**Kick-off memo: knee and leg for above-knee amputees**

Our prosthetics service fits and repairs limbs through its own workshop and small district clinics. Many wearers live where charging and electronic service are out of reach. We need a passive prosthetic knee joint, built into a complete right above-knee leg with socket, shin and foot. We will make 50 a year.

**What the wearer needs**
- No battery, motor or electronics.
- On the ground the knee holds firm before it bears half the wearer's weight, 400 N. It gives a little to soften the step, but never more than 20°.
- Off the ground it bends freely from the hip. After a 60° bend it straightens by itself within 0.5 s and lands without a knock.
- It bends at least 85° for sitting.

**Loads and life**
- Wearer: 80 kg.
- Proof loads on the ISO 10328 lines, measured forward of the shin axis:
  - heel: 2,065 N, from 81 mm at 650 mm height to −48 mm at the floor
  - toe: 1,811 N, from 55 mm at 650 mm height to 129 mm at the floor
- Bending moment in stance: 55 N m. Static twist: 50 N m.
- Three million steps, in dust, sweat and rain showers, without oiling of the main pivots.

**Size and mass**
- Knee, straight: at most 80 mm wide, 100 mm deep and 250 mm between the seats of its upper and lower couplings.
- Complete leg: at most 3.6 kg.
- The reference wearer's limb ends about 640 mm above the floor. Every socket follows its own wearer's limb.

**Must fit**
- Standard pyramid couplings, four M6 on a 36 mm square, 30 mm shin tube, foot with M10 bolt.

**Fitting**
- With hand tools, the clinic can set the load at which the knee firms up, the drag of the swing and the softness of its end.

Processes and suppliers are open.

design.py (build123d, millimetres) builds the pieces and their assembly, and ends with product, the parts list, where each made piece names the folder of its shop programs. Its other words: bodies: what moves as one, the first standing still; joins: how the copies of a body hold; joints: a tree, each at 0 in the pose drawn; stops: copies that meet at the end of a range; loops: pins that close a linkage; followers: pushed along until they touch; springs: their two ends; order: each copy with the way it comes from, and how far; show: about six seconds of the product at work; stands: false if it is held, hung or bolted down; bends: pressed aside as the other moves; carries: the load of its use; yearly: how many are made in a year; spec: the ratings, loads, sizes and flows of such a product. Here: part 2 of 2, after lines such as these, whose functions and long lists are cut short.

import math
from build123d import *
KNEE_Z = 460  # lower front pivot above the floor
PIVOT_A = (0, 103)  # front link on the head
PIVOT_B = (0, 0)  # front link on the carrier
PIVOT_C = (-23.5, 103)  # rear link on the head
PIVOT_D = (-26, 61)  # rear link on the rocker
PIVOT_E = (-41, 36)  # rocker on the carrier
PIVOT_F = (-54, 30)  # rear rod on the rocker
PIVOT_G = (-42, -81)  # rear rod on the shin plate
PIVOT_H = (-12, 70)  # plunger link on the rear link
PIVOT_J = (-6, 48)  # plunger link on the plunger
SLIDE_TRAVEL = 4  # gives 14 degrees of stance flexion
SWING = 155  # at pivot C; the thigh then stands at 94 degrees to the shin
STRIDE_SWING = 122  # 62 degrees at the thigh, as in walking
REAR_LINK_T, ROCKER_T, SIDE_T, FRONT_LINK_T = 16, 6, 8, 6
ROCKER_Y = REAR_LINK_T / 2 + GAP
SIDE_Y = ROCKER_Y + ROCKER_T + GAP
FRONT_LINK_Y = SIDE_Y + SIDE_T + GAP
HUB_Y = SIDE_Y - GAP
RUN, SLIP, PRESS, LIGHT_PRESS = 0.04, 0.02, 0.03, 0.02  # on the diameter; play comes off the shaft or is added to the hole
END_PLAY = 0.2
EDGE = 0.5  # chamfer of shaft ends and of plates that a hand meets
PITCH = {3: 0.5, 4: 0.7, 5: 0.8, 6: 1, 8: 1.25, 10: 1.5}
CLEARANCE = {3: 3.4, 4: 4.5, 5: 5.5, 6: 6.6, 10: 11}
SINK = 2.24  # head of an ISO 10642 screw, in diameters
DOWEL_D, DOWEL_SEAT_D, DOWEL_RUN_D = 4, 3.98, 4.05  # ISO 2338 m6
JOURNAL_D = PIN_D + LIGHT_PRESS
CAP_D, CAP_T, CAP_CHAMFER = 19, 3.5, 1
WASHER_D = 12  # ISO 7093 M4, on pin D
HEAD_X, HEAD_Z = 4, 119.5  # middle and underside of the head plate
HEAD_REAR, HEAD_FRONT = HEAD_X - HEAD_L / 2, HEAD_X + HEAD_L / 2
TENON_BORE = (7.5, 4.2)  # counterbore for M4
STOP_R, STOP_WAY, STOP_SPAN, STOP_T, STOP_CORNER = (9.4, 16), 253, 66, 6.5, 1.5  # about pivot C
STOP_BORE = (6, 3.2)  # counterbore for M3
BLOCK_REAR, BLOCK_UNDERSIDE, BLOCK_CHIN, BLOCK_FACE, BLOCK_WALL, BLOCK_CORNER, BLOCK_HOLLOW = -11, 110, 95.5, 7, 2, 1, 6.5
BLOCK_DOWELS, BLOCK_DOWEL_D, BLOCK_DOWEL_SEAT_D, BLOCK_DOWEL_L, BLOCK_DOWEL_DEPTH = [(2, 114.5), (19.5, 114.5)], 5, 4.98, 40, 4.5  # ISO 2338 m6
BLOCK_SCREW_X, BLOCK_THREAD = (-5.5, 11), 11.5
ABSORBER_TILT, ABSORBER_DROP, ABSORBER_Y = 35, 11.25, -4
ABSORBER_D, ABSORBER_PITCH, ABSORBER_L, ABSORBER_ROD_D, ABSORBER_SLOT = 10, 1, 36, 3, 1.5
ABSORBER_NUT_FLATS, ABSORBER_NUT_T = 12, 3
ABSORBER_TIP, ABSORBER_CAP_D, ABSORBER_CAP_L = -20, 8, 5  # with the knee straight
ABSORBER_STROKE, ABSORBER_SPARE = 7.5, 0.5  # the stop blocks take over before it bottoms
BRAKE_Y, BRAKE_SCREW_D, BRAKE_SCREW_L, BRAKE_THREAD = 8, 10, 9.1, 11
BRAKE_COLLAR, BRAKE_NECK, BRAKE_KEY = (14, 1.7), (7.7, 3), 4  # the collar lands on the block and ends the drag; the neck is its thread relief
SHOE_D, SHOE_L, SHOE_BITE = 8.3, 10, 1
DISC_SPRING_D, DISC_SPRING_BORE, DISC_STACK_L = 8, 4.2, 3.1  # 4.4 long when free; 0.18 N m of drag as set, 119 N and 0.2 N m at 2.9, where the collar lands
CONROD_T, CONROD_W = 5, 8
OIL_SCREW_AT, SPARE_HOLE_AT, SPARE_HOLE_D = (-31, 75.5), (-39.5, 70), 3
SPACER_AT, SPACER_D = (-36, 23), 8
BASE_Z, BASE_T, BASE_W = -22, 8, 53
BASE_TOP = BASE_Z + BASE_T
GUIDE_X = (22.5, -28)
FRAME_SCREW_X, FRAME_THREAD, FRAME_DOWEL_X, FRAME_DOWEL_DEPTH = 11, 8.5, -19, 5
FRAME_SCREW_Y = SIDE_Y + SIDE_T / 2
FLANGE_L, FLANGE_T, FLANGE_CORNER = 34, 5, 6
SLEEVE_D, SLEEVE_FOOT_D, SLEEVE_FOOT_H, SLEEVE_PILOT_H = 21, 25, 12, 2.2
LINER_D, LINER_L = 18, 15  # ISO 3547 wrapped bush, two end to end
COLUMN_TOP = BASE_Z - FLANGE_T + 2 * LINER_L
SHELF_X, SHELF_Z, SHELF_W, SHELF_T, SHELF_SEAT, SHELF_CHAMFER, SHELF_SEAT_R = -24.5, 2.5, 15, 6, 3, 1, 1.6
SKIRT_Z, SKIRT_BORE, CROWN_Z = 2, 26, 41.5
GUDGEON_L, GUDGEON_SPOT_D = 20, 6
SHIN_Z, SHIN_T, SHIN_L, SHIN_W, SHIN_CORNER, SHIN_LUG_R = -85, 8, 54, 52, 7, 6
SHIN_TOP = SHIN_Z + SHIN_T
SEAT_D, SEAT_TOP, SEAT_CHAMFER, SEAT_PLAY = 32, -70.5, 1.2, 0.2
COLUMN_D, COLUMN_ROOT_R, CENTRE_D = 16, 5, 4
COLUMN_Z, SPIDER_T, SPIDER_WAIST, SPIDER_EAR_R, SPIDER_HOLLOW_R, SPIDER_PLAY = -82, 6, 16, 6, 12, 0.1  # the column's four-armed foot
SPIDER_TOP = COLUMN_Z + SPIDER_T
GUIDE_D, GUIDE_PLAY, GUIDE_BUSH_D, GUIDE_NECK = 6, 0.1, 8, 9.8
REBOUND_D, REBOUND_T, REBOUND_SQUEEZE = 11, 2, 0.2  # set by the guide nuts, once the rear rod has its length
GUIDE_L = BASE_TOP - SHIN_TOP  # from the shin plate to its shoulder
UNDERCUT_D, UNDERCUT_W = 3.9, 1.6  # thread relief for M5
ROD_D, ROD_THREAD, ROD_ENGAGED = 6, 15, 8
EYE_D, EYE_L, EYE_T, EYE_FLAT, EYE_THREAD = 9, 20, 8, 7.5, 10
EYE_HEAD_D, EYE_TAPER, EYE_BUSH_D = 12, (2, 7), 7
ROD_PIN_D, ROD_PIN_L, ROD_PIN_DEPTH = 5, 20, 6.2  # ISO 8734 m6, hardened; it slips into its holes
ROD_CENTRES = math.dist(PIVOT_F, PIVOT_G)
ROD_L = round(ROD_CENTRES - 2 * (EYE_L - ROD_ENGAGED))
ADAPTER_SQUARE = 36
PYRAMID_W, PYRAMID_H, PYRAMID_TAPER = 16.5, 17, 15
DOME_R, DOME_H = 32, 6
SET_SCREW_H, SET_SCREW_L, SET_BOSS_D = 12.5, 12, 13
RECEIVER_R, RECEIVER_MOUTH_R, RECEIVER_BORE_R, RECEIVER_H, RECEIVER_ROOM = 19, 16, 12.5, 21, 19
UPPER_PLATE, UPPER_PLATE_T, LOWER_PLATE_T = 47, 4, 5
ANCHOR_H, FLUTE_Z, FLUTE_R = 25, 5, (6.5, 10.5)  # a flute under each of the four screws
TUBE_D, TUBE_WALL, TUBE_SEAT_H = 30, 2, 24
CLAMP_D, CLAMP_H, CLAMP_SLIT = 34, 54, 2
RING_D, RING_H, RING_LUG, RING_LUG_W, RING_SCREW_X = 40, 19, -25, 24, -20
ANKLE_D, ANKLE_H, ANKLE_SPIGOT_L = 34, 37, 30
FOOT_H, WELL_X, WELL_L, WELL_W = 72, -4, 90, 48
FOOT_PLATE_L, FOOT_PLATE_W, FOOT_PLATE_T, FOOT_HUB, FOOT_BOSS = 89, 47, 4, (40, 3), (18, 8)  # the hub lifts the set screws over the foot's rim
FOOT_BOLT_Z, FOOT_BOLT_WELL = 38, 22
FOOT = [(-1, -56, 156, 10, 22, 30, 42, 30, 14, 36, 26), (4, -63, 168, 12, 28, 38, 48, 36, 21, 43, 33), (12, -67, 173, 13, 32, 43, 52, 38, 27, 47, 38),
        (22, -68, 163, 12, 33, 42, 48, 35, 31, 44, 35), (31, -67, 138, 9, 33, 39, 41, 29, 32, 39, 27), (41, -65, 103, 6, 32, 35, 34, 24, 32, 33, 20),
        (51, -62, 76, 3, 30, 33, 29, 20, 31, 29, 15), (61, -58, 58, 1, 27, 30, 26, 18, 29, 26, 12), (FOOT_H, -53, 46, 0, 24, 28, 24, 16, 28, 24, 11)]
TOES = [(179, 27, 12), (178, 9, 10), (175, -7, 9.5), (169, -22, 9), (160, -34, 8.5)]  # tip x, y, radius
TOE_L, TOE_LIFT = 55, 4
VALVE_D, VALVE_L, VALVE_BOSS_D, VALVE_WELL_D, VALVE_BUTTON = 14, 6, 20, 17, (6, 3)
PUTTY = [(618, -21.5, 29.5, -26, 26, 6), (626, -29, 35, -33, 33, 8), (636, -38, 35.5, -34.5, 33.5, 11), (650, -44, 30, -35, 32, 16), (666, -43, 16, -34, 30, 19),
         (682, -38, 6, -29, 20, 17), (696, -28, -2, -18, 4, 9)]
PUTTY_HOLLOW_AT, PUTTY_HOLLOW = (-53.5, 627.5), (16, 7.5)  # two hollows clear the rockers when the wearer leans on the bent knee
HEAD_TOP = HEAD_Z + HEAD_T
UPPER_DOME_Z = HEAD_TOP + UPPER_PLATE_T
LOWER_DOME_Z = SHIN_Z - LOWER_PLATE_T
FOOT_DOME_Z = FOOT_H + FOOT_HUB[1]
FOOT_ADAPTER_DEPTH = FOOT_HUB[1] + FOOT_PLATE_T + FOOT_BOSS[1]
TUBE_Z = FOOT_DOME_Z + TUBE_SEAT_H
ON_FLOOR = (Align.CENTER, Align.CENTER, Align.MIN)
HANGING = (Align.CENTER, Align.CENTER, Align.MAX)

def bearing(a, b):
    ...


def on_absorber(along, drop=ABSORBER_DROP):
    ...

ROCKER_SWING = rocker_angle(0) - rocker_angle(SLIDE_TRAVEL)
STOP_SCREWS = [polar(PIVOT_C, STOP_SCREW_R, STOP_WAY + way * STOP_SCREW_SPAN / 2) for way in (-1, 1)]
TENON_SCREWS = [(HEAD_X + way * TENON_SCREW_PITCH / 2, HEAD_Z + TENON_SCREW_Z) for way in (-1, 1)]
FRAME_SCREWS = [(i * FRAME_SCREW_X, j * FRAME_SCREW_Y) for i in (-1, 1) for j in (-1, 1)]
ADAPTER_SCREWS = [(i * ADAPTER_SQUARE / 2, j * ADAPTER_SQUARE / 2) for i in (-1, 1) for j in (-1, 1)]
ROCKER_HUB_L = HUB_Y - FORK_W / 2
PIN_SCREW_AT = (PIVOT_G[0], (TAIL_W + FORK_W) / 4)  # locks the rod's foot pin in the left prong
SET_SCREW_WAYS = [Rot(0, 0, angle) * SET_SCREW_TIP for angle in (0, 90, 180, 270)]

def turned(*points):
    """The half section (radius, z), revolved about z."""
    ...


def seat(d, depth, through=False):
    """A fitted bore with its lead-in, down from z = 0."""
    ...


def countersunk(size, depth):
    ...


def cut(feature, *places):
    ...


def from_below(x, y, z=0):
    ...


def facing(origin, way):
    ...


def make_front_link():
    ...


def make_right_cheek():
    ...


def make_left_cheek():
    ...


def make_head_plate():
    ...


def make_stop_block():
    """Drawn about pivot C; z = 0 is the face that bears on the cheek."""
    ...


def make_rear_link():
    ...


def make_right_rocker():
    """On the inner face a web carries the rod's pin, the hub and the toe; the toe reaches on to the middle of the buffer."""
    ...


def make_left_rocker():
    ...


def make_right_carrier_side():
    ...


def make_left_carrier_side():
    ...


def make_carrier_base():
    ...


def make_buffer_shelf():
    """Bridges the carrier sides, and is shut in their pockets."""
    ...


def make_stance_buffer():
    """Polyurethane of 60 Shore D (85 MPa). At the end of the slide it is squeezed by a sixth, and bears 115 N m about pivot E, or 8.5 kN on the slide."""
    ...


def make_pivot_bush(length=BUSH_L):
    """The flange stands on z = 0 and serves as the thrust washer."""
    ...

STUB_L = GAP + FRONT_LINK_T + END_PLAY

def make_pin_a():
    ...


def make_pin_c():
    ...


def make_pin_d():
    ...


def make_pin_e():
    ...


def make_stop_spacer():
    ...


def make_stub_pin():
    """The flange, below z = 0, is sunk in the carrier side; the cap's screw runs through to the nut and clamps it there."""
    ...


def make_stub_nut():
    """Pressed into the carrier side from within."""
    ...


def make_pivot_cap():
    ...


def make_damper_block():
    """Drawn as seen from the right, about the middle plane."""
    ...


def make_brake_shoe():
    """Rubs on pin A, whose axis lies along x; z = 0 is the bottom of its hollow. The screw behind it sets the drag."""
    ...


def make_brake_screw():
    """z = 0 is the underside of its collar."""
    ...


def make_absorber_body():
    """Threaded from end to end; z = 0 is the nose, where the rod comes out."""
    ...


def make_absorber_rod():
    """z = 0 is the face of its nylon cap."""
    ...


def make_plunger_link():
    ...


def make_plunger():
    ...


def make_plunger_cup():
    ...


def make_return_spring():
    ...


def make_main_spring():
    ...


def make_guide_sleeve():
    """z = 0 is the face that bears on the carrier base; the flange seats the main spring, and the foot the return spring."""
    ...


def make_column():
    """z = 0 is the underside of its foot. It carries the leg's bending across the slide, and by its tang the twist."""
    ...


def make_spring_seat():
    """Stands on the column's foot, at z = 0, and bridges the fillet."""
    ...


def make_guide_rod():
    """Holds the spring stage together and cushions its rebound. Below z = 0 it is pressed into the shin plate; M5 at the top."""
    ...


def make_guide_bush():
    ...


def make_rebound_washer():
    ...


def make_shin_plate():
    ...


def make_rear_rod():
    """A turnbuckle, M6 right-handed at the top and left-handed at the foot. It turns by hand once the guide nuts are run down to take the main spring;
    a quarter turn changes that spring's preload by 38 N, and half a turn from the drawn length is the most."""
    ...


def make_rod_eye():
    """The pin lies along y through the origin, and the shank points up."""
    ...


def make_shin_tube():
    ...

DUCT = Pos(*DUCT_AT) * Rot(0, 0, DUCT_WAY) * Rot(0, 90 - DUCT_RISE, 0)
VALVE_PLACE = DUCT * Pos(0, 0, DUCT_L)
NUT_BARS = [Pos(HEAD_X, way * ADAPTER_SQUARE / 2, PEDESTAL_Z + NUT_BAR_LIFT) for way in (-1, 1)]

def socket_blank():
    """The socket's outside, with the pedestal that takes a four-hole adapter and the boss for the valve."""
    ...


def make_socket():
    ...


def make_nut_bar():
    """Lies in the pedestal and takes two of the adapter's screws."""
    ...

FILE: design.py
# ======== Bought components


def make_socket_putty():
    """Resin putty, smoothed by hand over the pedestal. It shuts the nut bars' slots, and carries no load."""
    with BuildPart() as putty:
        for z, x0, x1, y0, y1, corner in PUTTY:
            with BuildSketch(Plane(((x0 + x1) / 2, (y0 + y1) / 2, z))):
                RectangleRounded(x1 - x0, y1 - y0, corner)
        loft()
        with Locations(*[(PUTTY_HOLLOW_AT[0], way * (ROCKER_Y + ROCKER_T / 2), PUTTY_HOLLOW_AT[1]) for way in (-1, 1)]):
            Torus(*PUTTY_HOLLOW, rotation=(90, 0, 0), mode=Mode.SUBTRACT)
        add(socket_blank(), mode=Mode.SUBTRACT)
        with Locations(VALVE_PLACE):
            Cylinder(VALVE_WELL_D / 2, VALVE_WELL_D, align=ON_FLOOR, mode=Mode.SUBTRACT)  # for a finger on the valve's button
    return putty.part


def make_socket_valve():
    with BuildPart() as valve:
        Cylinder(VALVE_D / 2, VALVE_L, align=HANGING)
        chamfer(valve.edges().filter_by(GeomType.CIRCLE), EDGE)
        Cylinder(VALVE_BUTTON[0] / 2, VALVE_BUTTON[1], align=ON_FLOOR)
    return valve.part


def dome():
    with BuildPart() as cap:
        with Locations((0, 0, DOME_H - DOME_R)):
            Sphere(DOME_R)
        split(bisect_by=Plane.XY)
    return cap.part


def pyramid():
    """Standard male pyramid on its dome, standing on z = 0."""
    with BuildPart() as male:
        with BuildSketch(Plane.XY.offset(PYRAMID_H)):
            Rectangle(PYRAMID_W, PYRAMID_W)
        extrude(amount=1 - PYRAMID_H, taper=PYRAMID_TAPER)
        chamfer(male.edges().group_by(Axis.Z)[-1], EDGE)
        add(dome())
    return male.part


def receiver(*neck):
    """Standard receiver with four M8, drawn on the pyramid's dome; neck continues its half section."""
    with BuildPart() as female:
        add(turned((0, 2), (RECEIVER_MOUTH_R, 2), (RECEIVER_R, SET_SCREW_H), (RECEIVER_R, RECEIVER_H - 2), *neck))
        with Locations(*[way * Pos(0, 0, SET_SCREW_L + 0.5) for way in SET_SCREW_WAYS]):
            Cylinder(SET_BOSS_D / 2, SET_SCREW_L / 2, align=HANGING)
        add(dome(), mode=Mode.SUBTRACT)
        Cylinder(RECEIVER_BORE_R, RECEIVER_ROOM, align=ON_FLOOR, mode=Mode.SUBTRACT)
        with Locations(*SET_SCREW_WAYS):
            Cylinder(8 / 2, RECEIVER_R, align=ON_FLOOR, mode=Mode.SUBTRACT)
    return female.part


def four_hole_plate():
    with BuildSketch() as plate:
        RectangleRounded(UPPER_PLATE, UPPER_PLATE, (UPPER_PLATE - ADAPTER_SQUARE) / 2)
        with Locations(*ADAPTER_SCREWS):
            Circle(CLEARANCE[6] / 2, mode=Mode.SUBTRACT)
    return plate.sketch


def make_upper_pyramid():
    with BuildPart() as adapter:
        extrude(four_hole_plate(), amount=-UPPER_PLATE_T)
        add(pyramid())
    return adapter.part


def make_lower_pyramid():
    with BuildPart() as adapter:
        with BuildSketch():
            RectangleRounded(SHIN_L, SHIN_W, SHIN_CORNER)
        extrude(amount=-LOWER_PLATE_T)
        cut(countersunk(6, LOWER_PLATE_T), *ADAPTER_SCREWS)
        add(pyramid())
    return adapter.part


def make_socket_anchor():
    with BuildPart() as anchor:
        add(receiver((RECEIVER_R, ANCHOR_H), (0, ANCHOR_H)))
        with Locations(*[(*at, FLUTE_Z) for at in ADAPTER_SCREWS]):
            Cone(*FLUTE_R, ANCHOR_H - UPPER_PLATE_T - FLUTE_Z, align=ON_FLOOR, mode=Mode.SUBTRACT)
        with BuildSketch(Plane.XY.offset(ANCHOR_H)):
            add(four_hole_plate())
        extrude(amount=-UPPER_PLATE_T)
    return anchor.part


def tube_receiver(d, height):
    with BuildPart() as adapter:
        add(receiver((d / 2, RECEIVER_H + 1), (d / 2, height), (0, height)))
        cut(seat(TUBE_D + 2 * RUN, height - TUBE_SEAT_H), (0, 0, height))
    return adapter.part


def make_tube_clamp():
    with BuildPart() as clamp:
        add(tube_receiver(CLAMP_D, CLAMP_H))
        with Locations((-CLAMP_D / 2, 0, CLAMP_H)):
            Box(CLAMP_D / 2, CLAMP_SLIT, CLAMP_H - TUBE_SEAT_H - 4, align=HANGING, mode=Mode.SUBTRACT)
    return clamp.part


def make_clamp_ring():
    with BuildPart() as ring:
        with BuildSketch():
            Circle(RING_D / 2)
            RectangleRounded(-RING_LUG, RING_LUG_W, 3, align=(Align.MAX, Align.CENTER))
        extrude(amount=RING_H / 2, both=True)
        chamfer(ring.edges().group_by(Axis.Z)[0] + ring.edges().group_by(Axis.Z)[-1], 1)
        Hole(CLAMP_D / 2)
        Box(RING_D, CLAMP_SLIT, RING_H, align=(Align.MAX, Align.CENTER, Align.CENTER), mode=Mode.SUBTRACT)
        with Locations(facing((RING_SCREW_X, -RING_LUG_W / 2, 0), (0, -1, 0))):
            CounterBoreHole(CLEARANCE[5] / 2, 9 / 2, 4, RING_LUG_W / 2)
            Hole(5 / 2)
    return ring.part


def make_ankle_receiver():
    """The tube is bonded between its collar and its spigot."""
    bore = TUBE_D / 2 - TUBE_WALL - RUN
    with BuildPart() as adapter:
        add(tube_receiver(ANKLE_D, ANKLE_H))
        with Locations((0, 0, TUBE_SEAT_H)):
            add(make_ring(2 * (bore - TUBE_WALL), 2 * bore, ANKLE_SPIGOT_L))
    return adapter.part


def make_foot_adapter():
    with BuildPart() as adapter:
        with BuildSketch(Plane.XY.offset(-FOOT_HUB[1])):
            with Locations((WELL_X, 0)):
                Ellipse(FOOT_PLATE_L / 2, FOOT_PLATE_W / 2)
        extrude(amount=-FOOT_PLATE_T)
        Cylinder(FOOT_HUB[0] / 2, FOOT_HUB[1], align=HANGING)
        Cylinder(FOOT_BOSS[0] / 2, FOOT_ADAPTER_DEPTH, align=HANGING)
        add(pyramid())
        with Locations((0, 0, DOME_H - 2)):
            Cylinder(10 / 2, FOOT_H, align=HANGING, mode=Mode.SUBTRACT)
    return adapter.part


def make_foot():
    """Solid-ankle, cushion-heel foot; its keel is inside the foam."""
    with BuildPart() as foot:
        for z, heel, tip, tip_y, w, outer_waist, outer_ball, outer_toes, inner_waist, inner_ball, inner_toes in FOOT:
            rim = [(0, 0), (0.06, -0.72 * w), (0.2, -w), (0.5, -outer_waist), (0.76, -outer_ball), (0.92, -outer_toes), (1, tip_y),
                   (0.96, inner_toes), (0.76, inner_ball), (0.5, inner_waist), (0.2, w), (0.06, 0.72 * w)]
            with BuildSketch(Plane.XY.offset(z)):
                with BuildLine():
                    Spline(*[(heel + share * (tip - heel), y) for share, y in rim], periodic=True)
                make_face()
        loft()
        split(bisect_by=Plane.XY)  # the flat sole
        for tip, y, r in TOES:
            with BuildSketch(Plane.XY.offset(r + TOE_LIFT)):
                with Locations((tip - TOE_L / 2, y)):
                    SlotOverall(TOE_L, 2 * r)
                split(bisect_by=Plane.XZ.offset(-y))
            revolve(axis=Axis((0, y, r + TOE_LIFT), (1, 0, 0)))
        with BuildSketch(Plane.XY.offset(FOOT_H - FOOT_PLATE_T)):
            with Locations((WELL_X, 0)):
                Ellipse(WELL_L / 2, WELL_W / 2)
        extrude(amount=FOOT_H, mode=Mode.SUBTRACT)
        with Locations((0, 0, FOOT_H - FOOT_PLATE_T)):
            Hole(FOOT_BOSS[0] / 2 + END_PLAY, FOOT_BOSS[1] + 1)
        Hole(CLEARANCE[10] / 2)
        Hole(FOOT_BOLT_WELL / 2, FOOT_BOLT_Z)
    return foot.part


def screw(size, length, head, key):
    """A socket screw: its shank points down from z = 0, and head continues its half section up to the axis."""
    tip = min(0.12 * size, 0.6)
    with BuildPart() as part:
        add(turned((0, -length), (size / 2 - tip, -length), (size / 2, tip - length), *head))
        with BuildSketch(Plane.XY.offset(head[-1][1])):
            RegularPolygon(key / 2, 6, major_radius=False)
        extrude(amount=-0.45 * size, mode=Mode.SUBTRACT)
    return part.part


def make_cap_screw(size, length):
    head, key = {3: (5.5, 2.5), 4: (7, 3), 5: (8.5, 4), 10: (16, 8)}[size]
    return screw(size, length, [(size / 2, 0), (head / 2, 0), (head / 2, 0.9 * size), (head / 2 - 0.1 * size, size), (0, size)], key)


def make_countersunk_screw(size, length):
    head = SINK * size / 2
    return screw(size, length, [(size / 2, size / 2 - head), (head, 0), (0, 0)], {4: 2.5, 5: 3, 6: 4}[size])


def make_button_screw(size, length):
    head, key = {3: (5.7, 2), 4: (7.6, 2.5), 6: (10.5, 4)}[size]
    crown = [(head / 2 * r, 0.55 * size * h) for r, h in ((1, 0), (1, 0.15), (0.9, 0.4), (0.7, 0.75), (0.47, 1), (0, 1))]
    return screw(size, length, [(size / 2, 0), *crown], key)


def make_set_screw(size, length):
    return screw(size, length, [(size / 2, 0), (0, 0)], size / 2)


def make_nut(size, flats, height, collar=0):
    with BuildPart() as nut:
        with BuildSketch():
            RegularPolygon(flats / 2, 6, major_radius=False)
        extrude(amount=height)
        if collar:
            Cylinder(flats / 2 - 0.25, height + collar, align=ON_FLOOR)
        Hole(size / 2)
    return nut.part


def make_ring(bore, outside, length):
    with BuildPart() as ring:
        Cylinder(outside / 2, length, align=ON_FLOOR)
        Hole(bore / 2)
    return ring.part


def make_dowel(length, d=DOWEL_D):
    with BuildPart() as dowel:
        Cylinder(d / 2, length, align=ON_FLOOR)
        chamfer(dowel.edges().filter_by(GeomType.CIRCLE), 0.4)
    return dowel.part


# ======== Places

SIDES = (-1, 1)  # right, left
KNEE = Pos(0, 0, KNEE_Z)
UPSIDE_DOWN = Rot(180, 0, 0)


def spot(at, y=0):
    return [at[0], y, KNEE_Z + at[1]]


def layer(y):
    """For a plate drawn as seen from the right."""
    return KNEE * Pos(0, y, 0) * Rot(90, 0, 0)


def outward(at, y, side):
    """On a pivot, y from the middle plane, with z pointing out on that side."""
    return Pos(*spot(at, side * y)) * Rot(-90 * side, 0, 0)


def inward(at, y, side):
    return outward(at, y, side) * UPSIDE_DOWN


ROD_LEAN = 90 - bearing(PIVOT_G, PIVOT_F)
ROD_MIDDLE = Pos(*spot(PIVOT_G)) * Rot(0, ROD_LEAN, 0) * Pos(0, 0, ROD_CENTRES / 2)
ROD_ENDS = [ROD_MIDDLE * turn * Pos(0, 0, -ROD_CENTRES / 2) for turn in (UPSIDE_DOWN, Rot(0, 0, 0))]  # top, foot
UPPER_DOME = KNEE * Pos(HEAD_X, 0, UPPER_DOME_Z)
LOWER_DOME = KNEE * Pos(0, 0, LOWER_DOME_Z) * UPSIDE_DOWN
FOOT_DOME = Pos(0, 0, FOOT_DOME_Z)
ABSORBER = Pos(*spot(on_absorber(ABSORBER_TIP), ABSORBER_Y)) * Rot(0, 90 - ABSORBER_TILT, 0)
BRAKE = Pos(*spot(PIVOT_A, BRAKE_Y)) * Rot(0, 90, 0) * Rot(0, 0, 90) * Pos(0, 0, JOURNAL_D / 2)
NUT_SEAT_Z = BASE_TOP + REBOUND_T - REBOUND_SQUEEZE
RING_Z = LOWER_DOME_Z - CLAMP_H + RING_H / 2

if __name__ == "__main__":
    pivot_bush, pivot_cap, stop_block, front_link = make_pivot_bush(), make_pivot_cap(), make_stop_block(), make_front_link()
    stub_pin, guide_rod, guide_bush, rebound_washer, rod_eye = make_stub_pin(), make_guide_rod(), make_guide_bush(), make_rebound_washer(), make_rod_eye()
    set_screw, outer = make_set_screw(8, SET_SCREW_L), SIDE_Y + SIDE_T
    bush_places = [outward(at, y, side) for at, y in ((PIVOT_A, outer), (PIVOT_C, HUB_Y), (PIVOT_D, REAR_LINK_T / 2)) for side in SIDES]
    bush_places += [inward(PIVOT_B, FRONT_LINK_Y, side) for side in SIDES]
    assembly = Compound(children=[
        Pos(0, 0, 0) * make_foot(),  # Foot-1
        FOOT_DOME * make_foot_adapter(),  # Foot adapter-1
        Pos(0, 0, FOOT_BOLT_Z) * UPSIDE_DOWN * make_ring(10.5, 20, 2),  # Foot washer-1
        Pos(0, 0, FOOT_BOLT_Z - 2) * UPSIDE_DOWN * make_cap_screw(10, 40),  # Foot bolt-1
        FOOT_DOME * make_ankle_receiver(),  # Ankle receiver-1
        Pos(0, 0, TUBE_Z) * make_shin_tube(),  # Shin tube-1
        LOWER_DOME * make_tube_clamp(),  # Tube clamp-1
        KNEE * Pos(0, 0, RING_Z) * make_clamp_ring(),  # Clamp ring-1
        outward((RING_SCREW_X, RING_Z), RING_LUG_W / 2 - 4, -1) * make_cap_screw(5, 20),  # Clamp screw-1
        *[dome_at * way * Pos(0, 0, SET_SCREW_L) * set_screw for dome_at in (FOOT_DOME, LOWER_DOME, UPPER_DOME) for way in SET_SCREW_WAYS],  # Alignment screw
        LOWER_DOME * make_lower_pyramid(),  # Lower pyramid-1
        *[LOWER_DOME * Pos(*at, 0) * make_countersunk_screw(6, 16) for at in ADAPTER_SCREWS],  # Lower pyramid screw
        KNEE * Pos(0, 0, SHIN_Z) * make_shin_plate(),  # Shin plate-1
        KNEE * Pos(0, 0, COLUMN_Z) * make_column(),  # Column-1
        KNEE * Pos(0, 0, SPIDER_TOP) * make_spring_seat(),  # Spring seat-1
        KNEE * Pos(0, 0, SEAT_TOP) * make_main_spring(),  # Main spring-1
        *[KNEE * Pos(x, 0, SHIN_TOP) * guide_rod for x in GUIDE_X],  # Guide rod
        *[KNEE * Pos(x, 0, NUT_SEAT_Z - REBOUND_T) * rebound_washer for x in GUIDE_X],  # Rebound washer
        *[KNEE * Pos(x, 0, NUT_SEAT_Z) * make_ring(5.3, 10, 1) for x in GUIDE_X],  # Guide washer
        *[KNEE * Pos(x, 0, NUT_SEAT_Z + 1) * make_nut(5, 8, 4.7, 1.5) for x in GUIDE_X],  # Guide nut
        outward(PIVOT_G, -ROD_PIN_L / 2, -1) * make_dowel(ROD_PIN_L, ROD_PIN_D),  # Rod foot pin-1
        KNEE * Pos(*PIN_SCREW_AT, PIVOT_G[1] + ROD_PIN_D / 2 + 4) * make_set_screw(3, 4),  # Foot pin screw-1
        ROD_MIDDLE * make_rear_rod(),  # Rear rod-1
        ROD_ENDS[0] * rod_eye,  # Rod eye-1
        ROD_ENDS[1] * rod_eye,  # Rod foot eye-1
        ROD_ENDS[0] * Pos(0, 0, EYE_L) * Rot(0, 0, 30) * make_nut(ROD_D, 10, 3),  # Rod nut-1
        ROD_ENDS[1] * Pos(0, 0, EYE_L) * Rot(0, 0, 30) * make_nut(ROD_D, 10, 3),  # Rod foot nut-1
        *[outward(at, -EYE_T / 2, -1) * make_ring(ROD_PIN_D + RUN, EYE_BUSH_D + PRESS, EYE_T) for at in (PIVOT_F, PIVOT_G)],  # Eye bush
        KNEE * Pos(0, 0, BASE_Z) * make_carrier_base(),  # Carrier base-1
        *[KNEE * Pos(x, 0, BASE_TOP) * guide_bush for x in GUIDE_X],  # Guide bush
        KNEE * Pos(0, 0, BASE_Z) * make_guide_sleeve(),  # Guide sleeve-1
        *[KNEE * Pos(0, 0, z) * make_ring(COLUMN_D, LINER_D + PRESS, LINER_L) for z in (COLUMN_TOP - LINER_L, BASE_Z - FLANGE_T)],  # Column bush
        KNEE * Pos(SHELF_X, 0, SHELF_Z) * make_buffer_shelf(),  # Buffer shelf-1
        KNEE * Pos(SHELF_X, 0, SHELF_Z + SHELF_T) * make_stance_buffer(),  # Stance buffer-1
        KNEE * Pos(0, 0, BASE_Z) * make_plunger_cup(),  # Plunger cup-1
        *[KNEE * from_below(*at, BASE_Z - FLANGE_T) * make_countersunk_screw(5, 20) for at in FRAME_SCREWS],  # Frame screw
        *[KNEE * Pos(FRAME_DOWEL_X, side * FRAME_SCREW_Y, BASE_TOP + FRAME_DOWEL_DEPTH - 12) * make_dowel(12) for side in SIDES],  # Frame dowel
        layer(-SIDE_Y) * make_right_carrier_side(),  # Right carrier side-1
        layer(SIDE_Y) * make_left_carrier_side(),  # Left carrier side-1
        *[outward(PIVOT_B, SIDE_Y, side) * make_stub_nut() for side in SIDES],  # Stub nut
        *[outward(PIVOT_B, outer, side) * stub_pin for side in SIDES],  # Stub pin
        *[outward(PIVOT_B, outer + STUB_L, side) * pivot_cap for side in SIDES],  # Lower cap
        *[outward(PIVOT_B, outer + STUB_L + CAP_T, side) * make_countersunk_screw(5, 18) for side in SIDES],  # Lower cap screw
        outward(PIVOT_E, 0, -1) * make_pin_e(),  # Pin E-1
        *[outward(PIVOT_E, outer, side) * make_countersunk_screw(6, 12) for side in SIDES],  # Pin E screw
        outward(SPACER_AT, 0, -1) * make_stop_spacer(),  # Stop spacer-1
        *[outward(SPACER_AT, outer, side) * make_countersunk_screw(4, 12) for side in SIDES],  # Spacer screw
        layer(-ROCKER_Y) * make_right_rocker(),  # Right rocker-1
        layer(ROCKER_Y) * make_left_rocker(),  # Left rocker-1
        *[outward(PIVOT_E, HUB_Y, side) * make_pivot_bush(ROCKER_HUB_L) for side in SIDES],  # Rocker bush
        outward(PIVOT_F, -ROD_PIN_L / 2, -1) * make_dowel(ROD_PIN_L, ROD_PIN_D),  # Rod top pin-1
        outward(PIVOT_D, 0, -1) * make_pin_d(),  # Pin D-1
        *[outward(PIVOT_D, HUB_Y, side) * make_ring(4.3, WASHER_D, 1) for side in SIDES],  # Pin D washer
        *[outward(PIVOT_D, HUB_Y + 1, side) * make_button_screw(4, 8) for side in SIDES],  # Pin D screw
        *[outward(OIL_SCREW_AT, HUB_Y, side) * make_button_screw(3, 5) for side in SIDES],  # Oil screw
        layer(0) * make_rear_link(),  # Rear link-1
        outward(PIVOT_H, -REAR_LINK_T / 2, -1) * make_dowel(REAR_LINK_T),  # Link pin-1
        layer(CONROD_T / 2) * make_plunger_link(),  # Plunger link-1
        KNEE * make_plunger(),  # Plunger-1
        outward(PIVOT_J, -GUDGEON_L / 2, -1) * make_dowel(GUDGEON_L),  # Gudgeon pin-1
        KNEE * Pos(0, 0, BASE_Z + SLEEVE_FOOT_H) * make_return_spring(),  # Return spring-1
        *[place * pivot_bush for place in bush_places],  # Pivot bush
        layer(-FRONT_LINK_Y) * front_link,  # Front link-1
        layer(FRONT_LINK_Y) * Rot(0, 180, 0) * front_link,  # Front link-2
        outward(PIVOT_A, 0, -1) * make_pin_a(),  # Pin A-1
        *[outward(PIVOT_A, FRONT_LINK_Y + FRONT_LINK_T, side) * pivot_cap for side in SIDES],  # Upper cap
        *[outward(PIVOT_A, FRONT_LINK_Y + FRONT_LINK_T + CAP_T, side) * make_countersunk_screw(5, 12) for side in SIDES],  # Upper cap screw

        layer(-SIDE_Y) * make_right_cheek(),  # Right cheek-1
        layer(SIDE_Y) * make_left_cheek(),  # Left cheek-1
        outward(PIVOT_C, 0, -1) * make_pin_c(),  # Pin C-1
        *[outward(PIVOT_C, outer, side) * make_countersunk_screw(4, 12) for side in SIDES],  # Pin C screw
        *[layer(side * SIDE_Y) * Pos(*PIVOT_C) * Rot(0, 0, STOP_WAY) * Rot(90 + 90 * side, 0, 0) * stop_block for side in SIDES],  # Stop block
        *[outward(at, outer - STOP_BORE[1], side) * make_cap_screw(3, 10) for side in SIDES for at in STOP_SCREWS],  # Stop screw
        KNEE * Pos(HEAD_X, 0, HEAD_Z) * make_head_plate(),  # Head plate-1
        *[outward(at, outer - TENON_BORE[1], side) * make_cap_screw(4, 12) for side in SIDES for at in TENON_SCREWS],  # Tenon screw
        layer(0) * make_damper_block(),  # Damper block-1
        *[outward(at, -BLOCK_DOWEL_L / 2, -1) * make_dowel(BLOCK_DOWEL_L, BLOCK_DOWEL_D) for at in BLOCK_DOWELS],  # Block dowel
        *[KNEE * Pos(x, 0, HEAD_TOP) * make_countersunk_screw(6, 18) for x in BLOCK_SCREW_X],  # Block screw
        ABSORBER * Pos(0, 0, ABSORBER_CAP_L + ABSORBER_SPARE) * make_absorber_body(),  # Absorber body-1
        ABSORBER * make_absorber_rod(),  # Absorber rod-1
        ABSORBER * Pos(0, 0, BLOCK_FACE - ABSORBER_TIP - ABSORBER_NUT_T) * Rot(0, 0, 30) * make_nut(ABSORBER_D, ABSORBER_NUT_FLATS, ABSORBER_NUT_T),  # Absorber nut-1
        BRAKE * make_brake_shoe(),  # Brake shoe-1
        BRAKE * Pos(0, 0, SHOE_L) * make_ring(DISC_SPRING_BORE, DISC_SPRING_D, DISC_STACK_L),  # Brake discs-1
        BRAKE * Pos(0, 0, SHOE_L + DISC_STACK_L + BRAKE_SCREW_L) * make_brake_screw(),  # Brake screw-1
        UPPER_DOME * make_upper_pyramid(),  # Upper pyramid-1
        *[UPPER_DOME * Pos(*at, 0) * make_button_screw(6, 12) for at in ADAPTER_SCREWS],  # Upper pyramid screw
        UPPER_DOME * make_socket_anchor(),  # Socket anchor-1
        *[UPPER_DOME * from_below(*at, ANCHOR_H - UPPER_PLATE_T) * make_button_screw(6, 20) for at in ADAPTER_SCREWS],  # Anchor screw
        *[bar * make_nut_bar() for bar in NUT_BARS],  # Nut bar
        Pos(0, 0, 0) * make_socket_putty(),  # Socket putty-1
        Pos(0, 0, 0) * make_socket(),  # Socket-1
        VALVE_PLACE * make_socket_valve(),  # Socket valve-1
    ])


# ======== Product


def made(folder, material, finish, **more):
    return {"folder": folder, "material": material, "finish": finish, **more}


def bought(name, finish, **more):
    return {"bought": name, "finish": finish, **more}


def copies(name, *numbers):
    return [f"{name}-{n}" for n in numbers]


def pairs(*names):
    return [copy for name in names for copy in copies(name, 1, 2)]


def thread(size, start, end, male=False, **more):
    return {"male": male, "d": size, "pitch": PITCH[size], "from": list(start), "to": list(end), **more}


def put(names, way=None, travel=30, **more):
    names = [names] if isinstance(names, str) else names
    return {"put": names, **({"from": list(way), "travel": travel} if way else {}), **more}


def from_both_sides(name, travel=30, first=1):
    return [put(f"{name}-{first}", RIGHT, travel), put(f"{name}-{first + 1}", LEFT, travel)]


def alignment_screws(dome_at, first):
    return [put(f"Alignment screw-{first + k}", Plane(dome_at * way).z_dir, 20) for k, way in enumerate(SET_SCREW_WAYS)]


def hinge(name, on, moves, at, **more):
    return {"name": name, "type": "hinge", "on": on, "moves": moves, "at": spot(at), "axis": ACROSS, **more}


RIGHT, LEFT, UP, DOWN, FRONT, REAR, ACROSS = (0, -1, 0), (0, 1, 0), (0, 0, 1), (0, 0, -1), (1, 0, 0), (-1, 0, 0), [0, 1, 0]
ALLOY, PIN_STEEL, TOUGH_STEEL = "aluminium 7075-T6", "stainless steel 420", "alloy steel 42CrMo4"  # both steels as quenched and tempered bar
BRIGHT, STEEL, BLACK, DARK = "aluminium", "stainless steel", "blackened steel", "#5c6062 paint"
RECEIVER_THREADS = [thread(8, (way * Pos(0, 0, 5)).position, (way * Pos(0, 0, SET_SCREW_L + 0.5)).position) for way in SET_SCREW_WAYS]
ROD_WAY = Plane(ROD_MIDDLE).z_dir
GUIDE_PATHS = ([[30, 0, 0]], [[-13, 0, 0], [0, -50, 0]])  # off the front rod, and out from under the buffer's shelf
GUIDE_LIFTS = {"Rebound washer": 10.5, "Guide washer": 10.5, "Guide nut": 7.2}
ABSORBER_WAY = Plane(ABSORBER).z_dir
LOAD_Z = 650
ABSORBER_UNIT = "miniature hydraulic shock absorber M10x1, 8 mm stroke, 6 J a stroke, self-compensating, with nylon cap"
TUBE_CLAMP = "tube clamp adapter 30 mm with pyramid receiver, 125 kg"

product = {
    "name": "Passive polycentric prosthetic knee, in an above-knee leg",
    "yearly": 50,
    "pieces": {
        "Socket": made("socket", "PA12", "#e4e2d0 plastic", inside="#e0cfa4 plastic"),
        "Head plate": made("head_plate", ALLOY, BRIGHT),
        "Right cheek": made("right_cheek", ALLOY, BRIGHT),
        "Left cheek": made("left_cheek", ALLOY, BRIGHT),
        "Stop block": made("stop_block", TOUGH_STEEL, BLACK),
        "Damper block": made("damper_block", ALLOY, "#3c4044 anodised aluminium",
                             threads=[thread(ABSORBER_D, *[(*on_absorber(at), -ABSORBER_Y) for at in (BLOCK_FACE, HEAD_FRONT)], pitch=ABSORBER_PITCH),
                                      thread(BRAKE_SCREW_D, *[(x, PIVOT_A[1], -BRAKE_Y) for x in (HEAD_FRONT, HEAD_FRONT - BRAKE_THREAD)])]),
        "Brake shoe": made("brake_shoe", "acetal (POM)", "black plastic"),
        "Brake screw": made("brake_screw", TOUGH_STEEL, BLACK, threads=[thread(BRAKE_SCREW_D, (0, 0, -BRAKE_SCREW_L), (0, 0, -BRAKE_NECK[1]), True)]),
        "Stance buffer": made("stance_buffer", "TPU", "black rubber", hardness="60 Shore D"),
        "Buffer shelf": made("buffer_shelf", TOUGH_STEEL, BLACK),
        "Front link": made("front_link", ALLOY, BRIGHT),
        "Rear link": made("rear_link", ALLOY, BRIGHT),
        "Right rocker": made("right_rocker", ALLOY, BRIGHT),
        "Left rocker": made("left_rocker", ALLOY, BRIGHT),
        "Right carrier side": made("right_carrier_side", ALLOY, BRIGHT),
        "Left carrier side": made("left_carrier_side", ALLOY, BRIGHT),
        "Carrier base": made("carrier_base", ALLOY, BRIGHT),
        "Pin A": made("pin_a", PIN_STEEL, STEEL),
        "Stub pin": made("stub_pin", PIN_STEEL, STEEL),
        "Stub nut": made("stub_nut", TOUGH_STEEL, BLACK),
        "Pin C": made("pin_c", PIN_STEEL, STEEL),
        "Pin D": made("pin_d", PIN_STEEL, STEEL),
        "Pin E": made("pin_e", PIN_STEEL, STEEL),
        "Stop spacer": made("stop_spacer", TOUGH_STEEL, BLACK),
        "Upper cap": made("pivot_cap", "aluminium 6061-T6", BRIGHT),
        "Lower cap": made("pivot_cap", "aluminium 6061-T6", "#3c4044 anodised aluminium"),
        "Plunger link": made("plunger_link", "steel C45", BLACK),  # both eyes run greased on their pins
        "Plunger": made("plunger", "brass C360", "#94713f brass"),  # runs greased in its cup
        "Plunger cup": made("plunger_cup", "aluminium 6061-T6", BRIGHT),
        "Return spring": made("return_spring", "spring steel", BLACK),
        "Main spring": made("main_spring", "spring steel", BLACK),
        "Guide sleeve": made("guide_sleeve", TOUGH_STEEL, BLACK),
        "Column": made("column", TOUGH_STEEL, "zinc steel"),  # its tang runs greased in the sleeve
        "Spring seat": made("spring_seat", "aluminium 6061-T6", BRIGHT),
        "Guide rod": made("guide_rod", TOUGH_STEEL, BLACK, threads=[thread(5, (0, 0, GUIDE_L + UNDERCUT_W), (0, 0, GUIDE_L + GUIDE_NECK), True)]),
        "Guide bush": made("guide_bush", "phosphor bronze", "bronze"),
        "Rebound washer": made("rebound_washer", "rubber NBR", "black rubber"),
        "Shin plate": made("shin_plate", ALLOY, BRIGHT),
        "Rear rod": made("rear_rod", TOUGH_STEEL, "#8a7c56 zinc steel",
                         threads=[thread(ROD_D, (0, 0, way * ROD_L / 2), (0, 0, way * (ROD_L / 2 - ROD_THREAD)), True, left=way < 0) for way in (-1, 1)]),
        "Rod eye": made("rod_eye", TOUGH_STEEL, "zinc steel", threads=[thread(ROD_D, (0, 0, EYE_L), (0, 0, EYE_L - EYE_THREAD))]),
        "Rod foot eye": made("rod_foot_eye", TOUGH_STEEL, "zinc steel", threads=[thread(ROD_D, (0, 0, EYE_L), (0, 0, EYE_L - EYE_THREAD), left=True)]),
        "Nut bar": made("nut_bar", "stainless steel 304", STEEL),
        "Shin tube": made("shin_tube", ALLOY, BRIGHT),
        "Foot": bought("SACH prosthetic foot with toes, right, size 25", "#98794e plastic", material="polyurethane on a keel", grams=480),
        "Foot adapter": bought("SACH foot adapter with pyramid, M10", "#34322f paint", material="aluminium", grams=70,
                               threads=[thread(10, (0, 0, -FOOT_ADAPTER_DEPTH), (0, 0, DOME_H - 2))]),
        "Ankle receiver": bought("bonded tube adapter 30 mm with pyramid receiver", "#4a4c4e paint", material="aluminium", grams=52, threads=RECEIVER_THREADS),
        "Tube clamp": bought(TUBE_CLAMP, BRIGHT, material="aluminium", grams=50, threads=RECEIVER_THREADS),
        "Clamp ring": bought(TUBE_CLAMP, "#26272b paint", material="aluminium", grams=22,
                             threads=[thread(5, (RING_SCREW_X, CLAMP_SLIT / 2, 0), (RING_SCREW_X, RING_LUG_W / 2, 0))]),
        "Lower pyramid": bought("four-hole pyramid adapter, countersunk, 125 kg", DARK, material="titanium", grams=80),
        "Upper pyramid": bought("four-hole pyramid adapter, 125 kg", DARK, material="titanium", grams=62),
        "Socket anchor": bought("four-hole socket adapter with pyramid receiver, 125 kg", DARK, material="aluminium", grams=48, threads=RECEIVER_THREADS),
        # The resin is bought; its shape is formed by hand
        "Socket putty": bought("two-part epoxy resin, filled, for fairing", "#8b8d76 plastic", material="resin", grams=65),
        "Socket valve": bought("one-way expulsion valve for suction sockets, with release button, 14 mm", "#e4e2d0 plastic", material="PA6", grams=2),
        "Column bush": bought("ISO 3547 PTFE-lined wrapped bush 16x18x15", "bronze", material="bronze", grams=6),
        "Pivot bush": bought("ISO 3547 PTFE-lined flanged bush 10x12x7", "zinc steel", material="steel", grams=2.8),
        "Rocker bush": bought("ISO 3547 PTFE-lined flanged bush 10x12x12", "zinc steel", material="steel", grams=4.1),
        "Eye bush": bought("ISO 3547 PTFE-lined wrapped bush 5x7x8", "zinc steel", material="steel", grams=1.1),
        "Absorber body": bought(ABSORBER_UNIT, BLACK, material="steel", grams=14,
                                threads=[thread(ABSORBER_D, (0, 0, 0), (0, 0, ABSORBER_L), True, pitch=ABSORBER_PITCH)]),
        "Absorber rod": bought(ABSORBER_UNIT, "black plastic", material="steel", grams=1.5),
        "Absorber nut": bought("lock nut M10x1, 12 across flats, 3 thick", BLACK, material="steel", grams=1.2,
                               threads=[thread(ABSORBER_D, (0, 0, 0), (0, 0, ABSORBER_NUT_T), pitch=ABSORBER_PITCH)]),
        "Brake discs": bought("DIN 2093 disc springs B 8, eight stacked singly in series", BLACK, material="spring steel", grams=0.7),
        "Rod foot nut": bought("thin nut M6, left-hand thread", "zinc steel", material="steel", grams=1.4, threads=[thread(ROD_D, (0, 0, 0), (0, 0, 3), left=True)]),
        "Pin D washer": bought("ISO 7093 large washer M4", BLACK, material="steel", grams=0.8),
        "Foot washer": bought("ISO7089 M10", STEEL),
        "Foot bolt": bought("ISO4762 M10x40", STEEL),
        "Clamp screw": bought("ISO4762 M5x20", "zinc steel", grade="12.9"),  # class 12.9 with zinc flake; it is tightened to 9 N m
        "Alignment screw": bought("ISO4026 M8x12", BLACK),
        "Lower pyramid screw": bought("ISO10642 M6x16", BLACK),
        "Upper pyramid screw": bought("ISO7380 M6x12", BLACK),
        "Anchor screw": bought("ISO7380 M6x20", BLACK),
        "Block screw": bought("ISO10642 M6x18", BLACK),
        "Foot pin screw": bought("ISO4026 M3x4", BLACK),
        "Guide washer": bought("ISO7089 M5", BLACK),
        "Guide nut": bought("ISO7040 M5", BLACK),
        "Rod nut": bought("ISO4035 M6", "zinc steel"),
        "Frame screw": bought("ISO10642 M5x20", BLACK),
        "Lower cap screw": bought("ISO10642 M5x18", BLACK),
        "Upper cap screw": bought("ISO10642 M5x12", STEEL),
        "Pin E screw": bought("ISO10642 M6x12", STEEL),
        "Spacer screw": bought("ISO10642 M4x12", STEEL),
        "Pin D screw": bought("ISO7380 M4x8", STEEL),
        "Oil screw": bought("ISO7380 M3x5", STEEL),
        "Pin C screw": bought("ISO10642 M4x12", BLACK),
        "Stop screw": bought("ISO4762 M3x10", BLACK),
        "Tenon screw": bought("ISO4762 M4x12", BLACK),
        "Frame dowel": bought("ISO2338 4x12", STEEL),
        "Rod foot pin": bought("ISO 8734 hardened dowel pin 5x20", BLACK, material="hardened steel", grams=3),
        "Rod top pin": bought("ISO 8734 hardened dowel pin 5x20", BLACK, material="hardened steel", grams=3),
        "Link pin": bought("ISO 8734 hardened dowel pin 4x16, type C1", STEEL, material="hardened steel", grams=1.6),
        "Gudgeon pin": bought("ISO 8734 hardened dowel pin 4x20, type C1", STEEL, material="hardened steel", grams=2),
        "Block dowel": bought("ISO2338 5x40", STEEL),
    },
    "bodies": {
        "shin": ["Foot-1"],
        "carrier": ["Carrier base-1", "Guide sleeve-1", "Plunger cup-1", "Right carrier side-1", "Left carrier side-1", "Pin E-1", "Stop spacer-1",
                    "Buffer shelf-1", "Stance buffer-1", *copies("Frame screw", 1, 2, 3, 4),
                    *pairs("Guide bush", "Column bush", "Frame dowel", "Stub pin", "Stub nut", "Lower cap", "Lower cap screw", "Pin E screw", "Spacer screw")],
        "rear rod": ["Rear rod-1", "Rod eye-1", "Rod foot eye-1", "Rod nut-1", "Rod foot nut-1", *pairs("Eye bush")],
        "rocker": ["Right rocker-1", "Left rocker-1", "Pin D-1", "Rod top pin-1", *pairs("Rocker bush", "Pin D washer", "Pin D screw", "Oil screw")],
        "rear link": ["Rear link-1", "Link pin-1", *copies("Pivot bush", 3, 4, 5, 6)],
        "front links": ["Pin A-1", *copies("Pivot bush", 7, 8), *pairs("Front link", "Upper cap", "Upper cap screw")],
        "thigh": ["Head plate-1", "Right cheek-1", "Left cheek-1", "Pin C-1", "Damper block-1", "Absorber body-1", "Absorber nut-1",
                  "Brake shoe-1", "Brake discs-1", "Brake screw-1", "Upper pyramid-1", "Socket anchor-1", "Socket putty-1", "Socket-1", "Socket valve-1",
                  *copies("Alignment screw", 9, 10, 11, 12), *pairs("Pivot bush", "Pin C screw", "Stop block", "Block dowel", "Block screw", "Nut bar"),
                  *[c for name in ("Stop screw", "Tenon screw", "Upper pyramid screw", "Anchor screw") for c in copies(name, 1, 2, 3, 4)]],
        "absorber rod": ["Absorber rod-1"],
        "plunger link": ["Plunger link-1"],
        "plunger": ["Plunger-1", "Gudgeon pin-1", "Return spring-1"],
    },
    "joins": [
        *[[f"Pivot bush-{k + 1}", holder, "press"] for k, holder in enumerate(["Right cheek-1", "Left cheek-1", *4 * ["Rear link-1"], "Front link-1", "Front link-2"])],
        *[[f"{name}-{n}", holder, "press"] for n in (1, 2) for name, holder in (
            ("Guide bush", "Carrier base-1"), ("Frame dowel", "Carrier base-1"), ("Column bush", "Guide sleeve-1"), ("Guide rod", "Shin plate-1"),
            ("Block dowel", "Damper block-1"))],
        *[[copy, holder, "press"] for n, hand in ((1, "Right"), (2, "Left")) for copy, holder in (
            (f"Stub pin-{n}", f"{hand} carrier side-1"), (f"Stub nut-{n}", f"{hand} carrier side-1"), (f"Rocker bush-{n}", f"{hand} rocker-1"),
            ("Pin A-1", f"Front link-{n}"), ("Pin C-1", f"{hand} cheek-1"), ("Pin D-1", f"{hand} rocker-1"), ("Pin E-1", f"{hand} carrier side-1"))],
        ["Eye bush-1", "Rod eye-1", "press"], ["Eye bush-2", "Rod foot eye-1", "press"],
        ["Link pin-1", "Rear link-1", "press"], ["Gudgeon pin-1", "Plunger-1", "press"],
        ["Stance buffer-1", "Buffer shelf-1", "glue"],
        ["Shin tube-1", "Ankle receiver-1", "glue"], ["Shin tube-1", "Tube clamp-1", "clamp"],
        ["Socket putty-1", "Socket-1", "glue"], ["Socket valve-1", "Socket-1", "glue"],
    ],
    # Two freedoms, both moved by the wearer: the stance slide, and the swing of the linkage, which is measured at pivot C.
    # The other joints follow; their ranges are what the two freedoms give them together.
    # Unloaded, the light return spring gives way before the main spring does, so the knee bends with the slide out.
    # The return spring straightens the knee against the brake's drag, and the absorber lands it on its stop without a bounce.
    # Weight then locks it by the links' geometry alone, with no catch.
    "joints": [
        {"name": "stance slide", "type": "slide", "on": "shin", "moves": "carrier", "at": spot(PIVOT_B), "axis": list(DOWN), "range": [0, SLIDE_TRAVEL]},
        hinge("rod foot G", "shin", "rear rod", PIVOT_G, range=[-1, 0]),
        hinge("front pivot B", "carrier", "front links", PIVOT_B, range=[-2.6, 17.1]),
        hinge("rocker pivot E", "carrier", "rocker", PIVOT_E, range=[0, math.ceil(10 * ROCKER_SWING) / 10]),
        hinge("rear pivot D", "rocker", "rear link", PIVOT_D, range=[-30.4, 62]),
        hinge("knee swing C", "rear link", "thigh", PIVOT_C, axis=list(RIGHT), range=[0, SWING], after={"stance slide": 0}, holds_by="load"),
        hinge("plunger link H", "rear link", "plunger link", PIVOT_H, range=[-60.6, 23.8]),
        {"name": "plunger", "type": "slide", "on": "carrier", "moves": "plunger", "at": spot(PIVOT_J), "axis": list(DOWN), "range": [0, 21.3]},
        {"name": "absorber", "type": "slide", "on": "thigh", "moves": "absorber rod", "at": list(ABSORBER.position), "axis": list(-ABSORBER_WAY),
         "range": [0, ABSORBER_STROKE]},
    ],
    "loops": [
        {"between": ["front links", "thigh"], "at": spot(PIVOT_A), "axis": ACROSS},
        {"between": ["rear rod", "rocker"], "at": spot(PIVOT_F), "axis": ACROSS},
        {"between": ["plunger link", "plunger"], "at": spot(PIVOT_J), "axis": ACROSS},
    ],
    "stops": [
        {"joint": "stance slide", "at": 0, "between": ["Right rocker-1", "Stop spacer-1"]},
        {"joint": "stance slide", "at": SLIDE_TRAVEL, "between": ["Right rocker-1", "Stop spacer-1"]},
        {"joint": "knee swing C", "at": 0, "between": ["Rear link-1", "Stop block-1"]},
        {"joint": "knee swing C", "at": SWING, "between": ["Rear link-1", "Head plate-1"]},
    ],
    "followers": [{"joint": "absorber", "between": ["Absorber rod-1", "Rear link-1"], "toward": 1}],
    "bends": [["Stance buffer-1", "Right rocker-1"], ["Stance buffer-1", "Left rocker-1"]],
    "springs": [
        {"copy": "Main spring-1", "from": ["shin", spot((0, SEAT_TOP))], "to": ["carrier", spot((0, BASE_Z - FLANGE_T))]},
        {"copy": "Return spring-1", "from": ["carrier", spot((0, BASE_Z + SLEEVE_FOOT_H))], "to": ["plunger", spot((0, CROWN_Z))]},
    ],
    "order": [
        {"group": "rear link", "steps": [
            put("Rear link-1"), *from_both_sides("Pivot bush", 15, 3), *from_both_sides("Pivot bush", 15, 5),
            put("Plunger link-1", (1, 0, 0)), put("Link pin-1", RIGHT), put("Plunger-1", DOWN), put("Gudgeon pin-1", RIGHT, 40)]},
        {"group": "right cheek", "steps": [put("Right cheek-1"), put("Pivot bush-1", RIGHT, 15), put("Stop block-1", LEFT, 15), put(copies("Stop screw", 1, 2), RIGHT)]},
        {"group": "left cheek", "steps": [put("Left cheek-1"), put("Pivot bush-2", LEFT, 15), put("Stop block-2", RIGHT, 15), put(copies("Stop screw", 3, 4), LEFT)]},
        {"group": "block", "steps": [
            put("Damper block-1"), put(pairs("Block dowel"), RIGHT, 45),
            put(["Absorber body-1", "Absorber rod-1"], ABSORBER_WAY, 55), put("Absorber nut-1", -ABSORBER_WAY)]},
        {"group": "head", "steps": [
            put("@right cheek"), put("Pin C-1", LEFT, 20), put("@rear link", LEFT, 50), put("@block", LEFT), put("@left cheek", LEFT), put("Head plate-1", UP),
            put(pairs("Block screw"), UP), put(copies("Tenon screw", 1, 2), RIGHT), put(copies("Tenon screw", 3, 4), LEFT),
            *from_both_sides("Pin C screw")]},
        {"group": "top eye", "steps": [put("Rod eye-1"), put("Eye bush-1", RIGHT, 15)]},
        {"group": "foot eye", "steps": [put("Rod foot eye-1"), put("Eye bush-2", RIGHT, 15)]},
        {"group": "rod", "steps": [
            put("Rear rod-1"), put("Rod nut-1", ROD_WAY), put("Rod foot nut-1", -ROD_WAY), put("@top eye", ROD_WAY), put("@foot eye", -ROD_WAY)]},
        {"group": "right rocker", "steps": [put("Right rocker-1"), put("Rocker bush-1", RIGHT, 20), put("Oil screw-1", RIGHT, 15)]},
        {"group": "left rocker", "steps": [
            put("Left rocker-1"), put("Rocker bush-2", LEFT, 20), put("Oil screw-2", LEFT, 15), put("Pin D-1", RIGHT, 20), put("Rod top pin-1", RIGHT, 20)]},
        {"group": "right side", "steps": [put("Right carrier side-1"), put("Stub nut-1", LEFT), put("Stub pin-1", RIGHT)]},
        {"group": "buffer", "steps": [put("Buffer shelf-1"), put("Stance buffer-1", UP, 10)]},
        {"group": "left side", "steps": [
            put("Left carrier side-1"), put("Stub nut-2", RIGHT), put("Stub pin-2", LEFT), put("Pin E-1", RIGHT, 20), put("@buffer", RIGHT, 20)]},
        {"group": "base", "steps": [
            put("Carrier base-1"), put(copies("Guide bush", 1, 2) + copies("Frame dowel", 1, 2), UP, 20), put("Plunger cup-1", DOWN, 50)]},
        {"group": "sleeve", "steps": [
            put("Guide sleeve-1"), put("Column bush-1", DOWN, 35), put("Column bush-2", DOWN, 20), put("Return spring-1", UP, 40)]},
        {"group": "spring stage", "steps": [
            put("Shin plate-1"), put("Column-1", UP), put(copies("Guide rod", 1, 2), UP),
            put("Lower pyramid-1", DOWN), put(copies("Lower pyramid screw", 1, 2, 3, 4), DOWN), put("Spring seat-1", UP, 100), put("Main spring-1", UP, 100)]},
        {"group": "right link", "steps": [put("Front link-1"), put("Pivot bush-7", LEFT, 15)]},
        {"group": "left link", "steps": [put("Front link-2"), put("Pivot bush-8", RIGHT, 15)]},
        {"group": "knee", "steps": [
            put("@head"), put("@left rocker", LEFT, 50), put("@rod", RIGHT, 50), put("@right rocker", RIGHT, 50),
            *from_both_sides("Pin D washer"), *from_both_sides("Pin D screw"), put("@left side", LEFT, 50),
            put("Stop spacer-1", RIGHT, 50), put("Spacer screw-2", LEFT), put("@right side", RIGHT), put("Spacer screw-1", RIGHT), *from_both_sides("Pin E screw"),
            put("@base", DOWN, 80), put("@sleeve", DOWN, 80), put(copies("Frame screw", 1, 2, 3, 4), DOWN),
            put("@spring stage", DOWN, 110),
            *[put(f"{name}-{n}", path=[[0, 0, lift], *path]) for name, lift in GUIDE_LIFTS.items() for n, path in zip((1, 2), GUIDE_PATHS)],
            put("Rod foot pin-1", RIGHT), put("Foot pin screw-1", UP, 10), put("Pin A-1", RIGHT, 70), put("@right link", RIGHT), put("@left link", LEFT),
            *from_both_sides("Upper cap"), *from_both_sides("Lower cap"), *from_both_sides("Upper cap screw"), *from_both_sides("Lower cap screw"),
            put("Brake shoe-1", FRONT), put("Brake discs-1", FRONT), put("Brake screw-1", FRONT),
            put("Upper pyramid-1", UP), put(copies("Upper pyramid screw", 1, 2, 3, 4), UP)]},
        {"group": "shank", "steps": [
            put("Foot-1"), put("Foot adapter-1", UP), put("Foot washer-1", DOWN, 50), put("Foot bolt-1", DOWN, 80),
            put("Ankle receiver-1", UP), put("Shin tube-1", UP, 40), *alignment_screws(FOOT_DOME, 1)]},
        {"group": "socket", "steps": [
            put("Socket-1"), put(pairs("Nut bar"), REAR, 60), put("Socket anchor-1", DOWN), put(copies("Anchor screw", 1, 2, 3, 4), DOWN),
            put("Socket putty-1", in_place="poured"), put("Socket valve-1", Plane(DUCT).z_dir, 20)]},
        put("@shank"), put(["Tube clamp-1", "Clamp ring-1"], UP, 40), put("Clamp screw-1", RIGHT),
        put("@knee", UP), *alignment_screws(LOWER_DOME, 5), put("@socket", UP), *alignment_screws(UPPER_DOME, 9),
    ],
    "show": [{"move": {"stance slide": slide, "knee swing C": swing}, "seconds": seconds} for slide, swing, seconds in (
        (SLIDE_TRAVEL, 0, 0.7), (0, 0, 0.7), (0, STRIDE_SWING, 0.9), (0, 0, 0.8), (0, SWING, 1.2), (SLIDE_TRAVEL, SWING, 0.5), (0, SWING, 0.5), (0, 0, 1.1))],
    "stands": False,  # it is worn: it hangs on the limb in swing, and the hip holds it upright in stance
    "carries": [{"on": ["Socket-1"], "newtons": 800}],
    "spec": {
        "loads": [
            # Proof loads for a wearer of 80 kg, along the heel and toe lines of ISO 10328, taken in the middle plane
            *[{"on": "Socket-1", "newtons": newtons, "at": [top, 0, LOAD_Z], "way": list(Vector(foot - top, 0, -LOAD_Z).normalized())}
              for newtons, top, foot in ((2065, 81, -48), (1811, 55, 129))],
            {"on": "Socket-1", "newtons": 1230, "at": [-45, 0, LOAD_Z], "way": list(DOWN)},  # 55 N m of bending in stance
            {"on": "Socket-1", "newtons": 100, "at": [500, 0, KNEE_Z], "way": list(LEFT)},  # the static twist of ISO 10328, 50 N m
        ],
        "grams": 3200,
        "mates": [["Head plate-1", "holes 36"], ["Shin plate-1", "holes 36"]],
    },
}
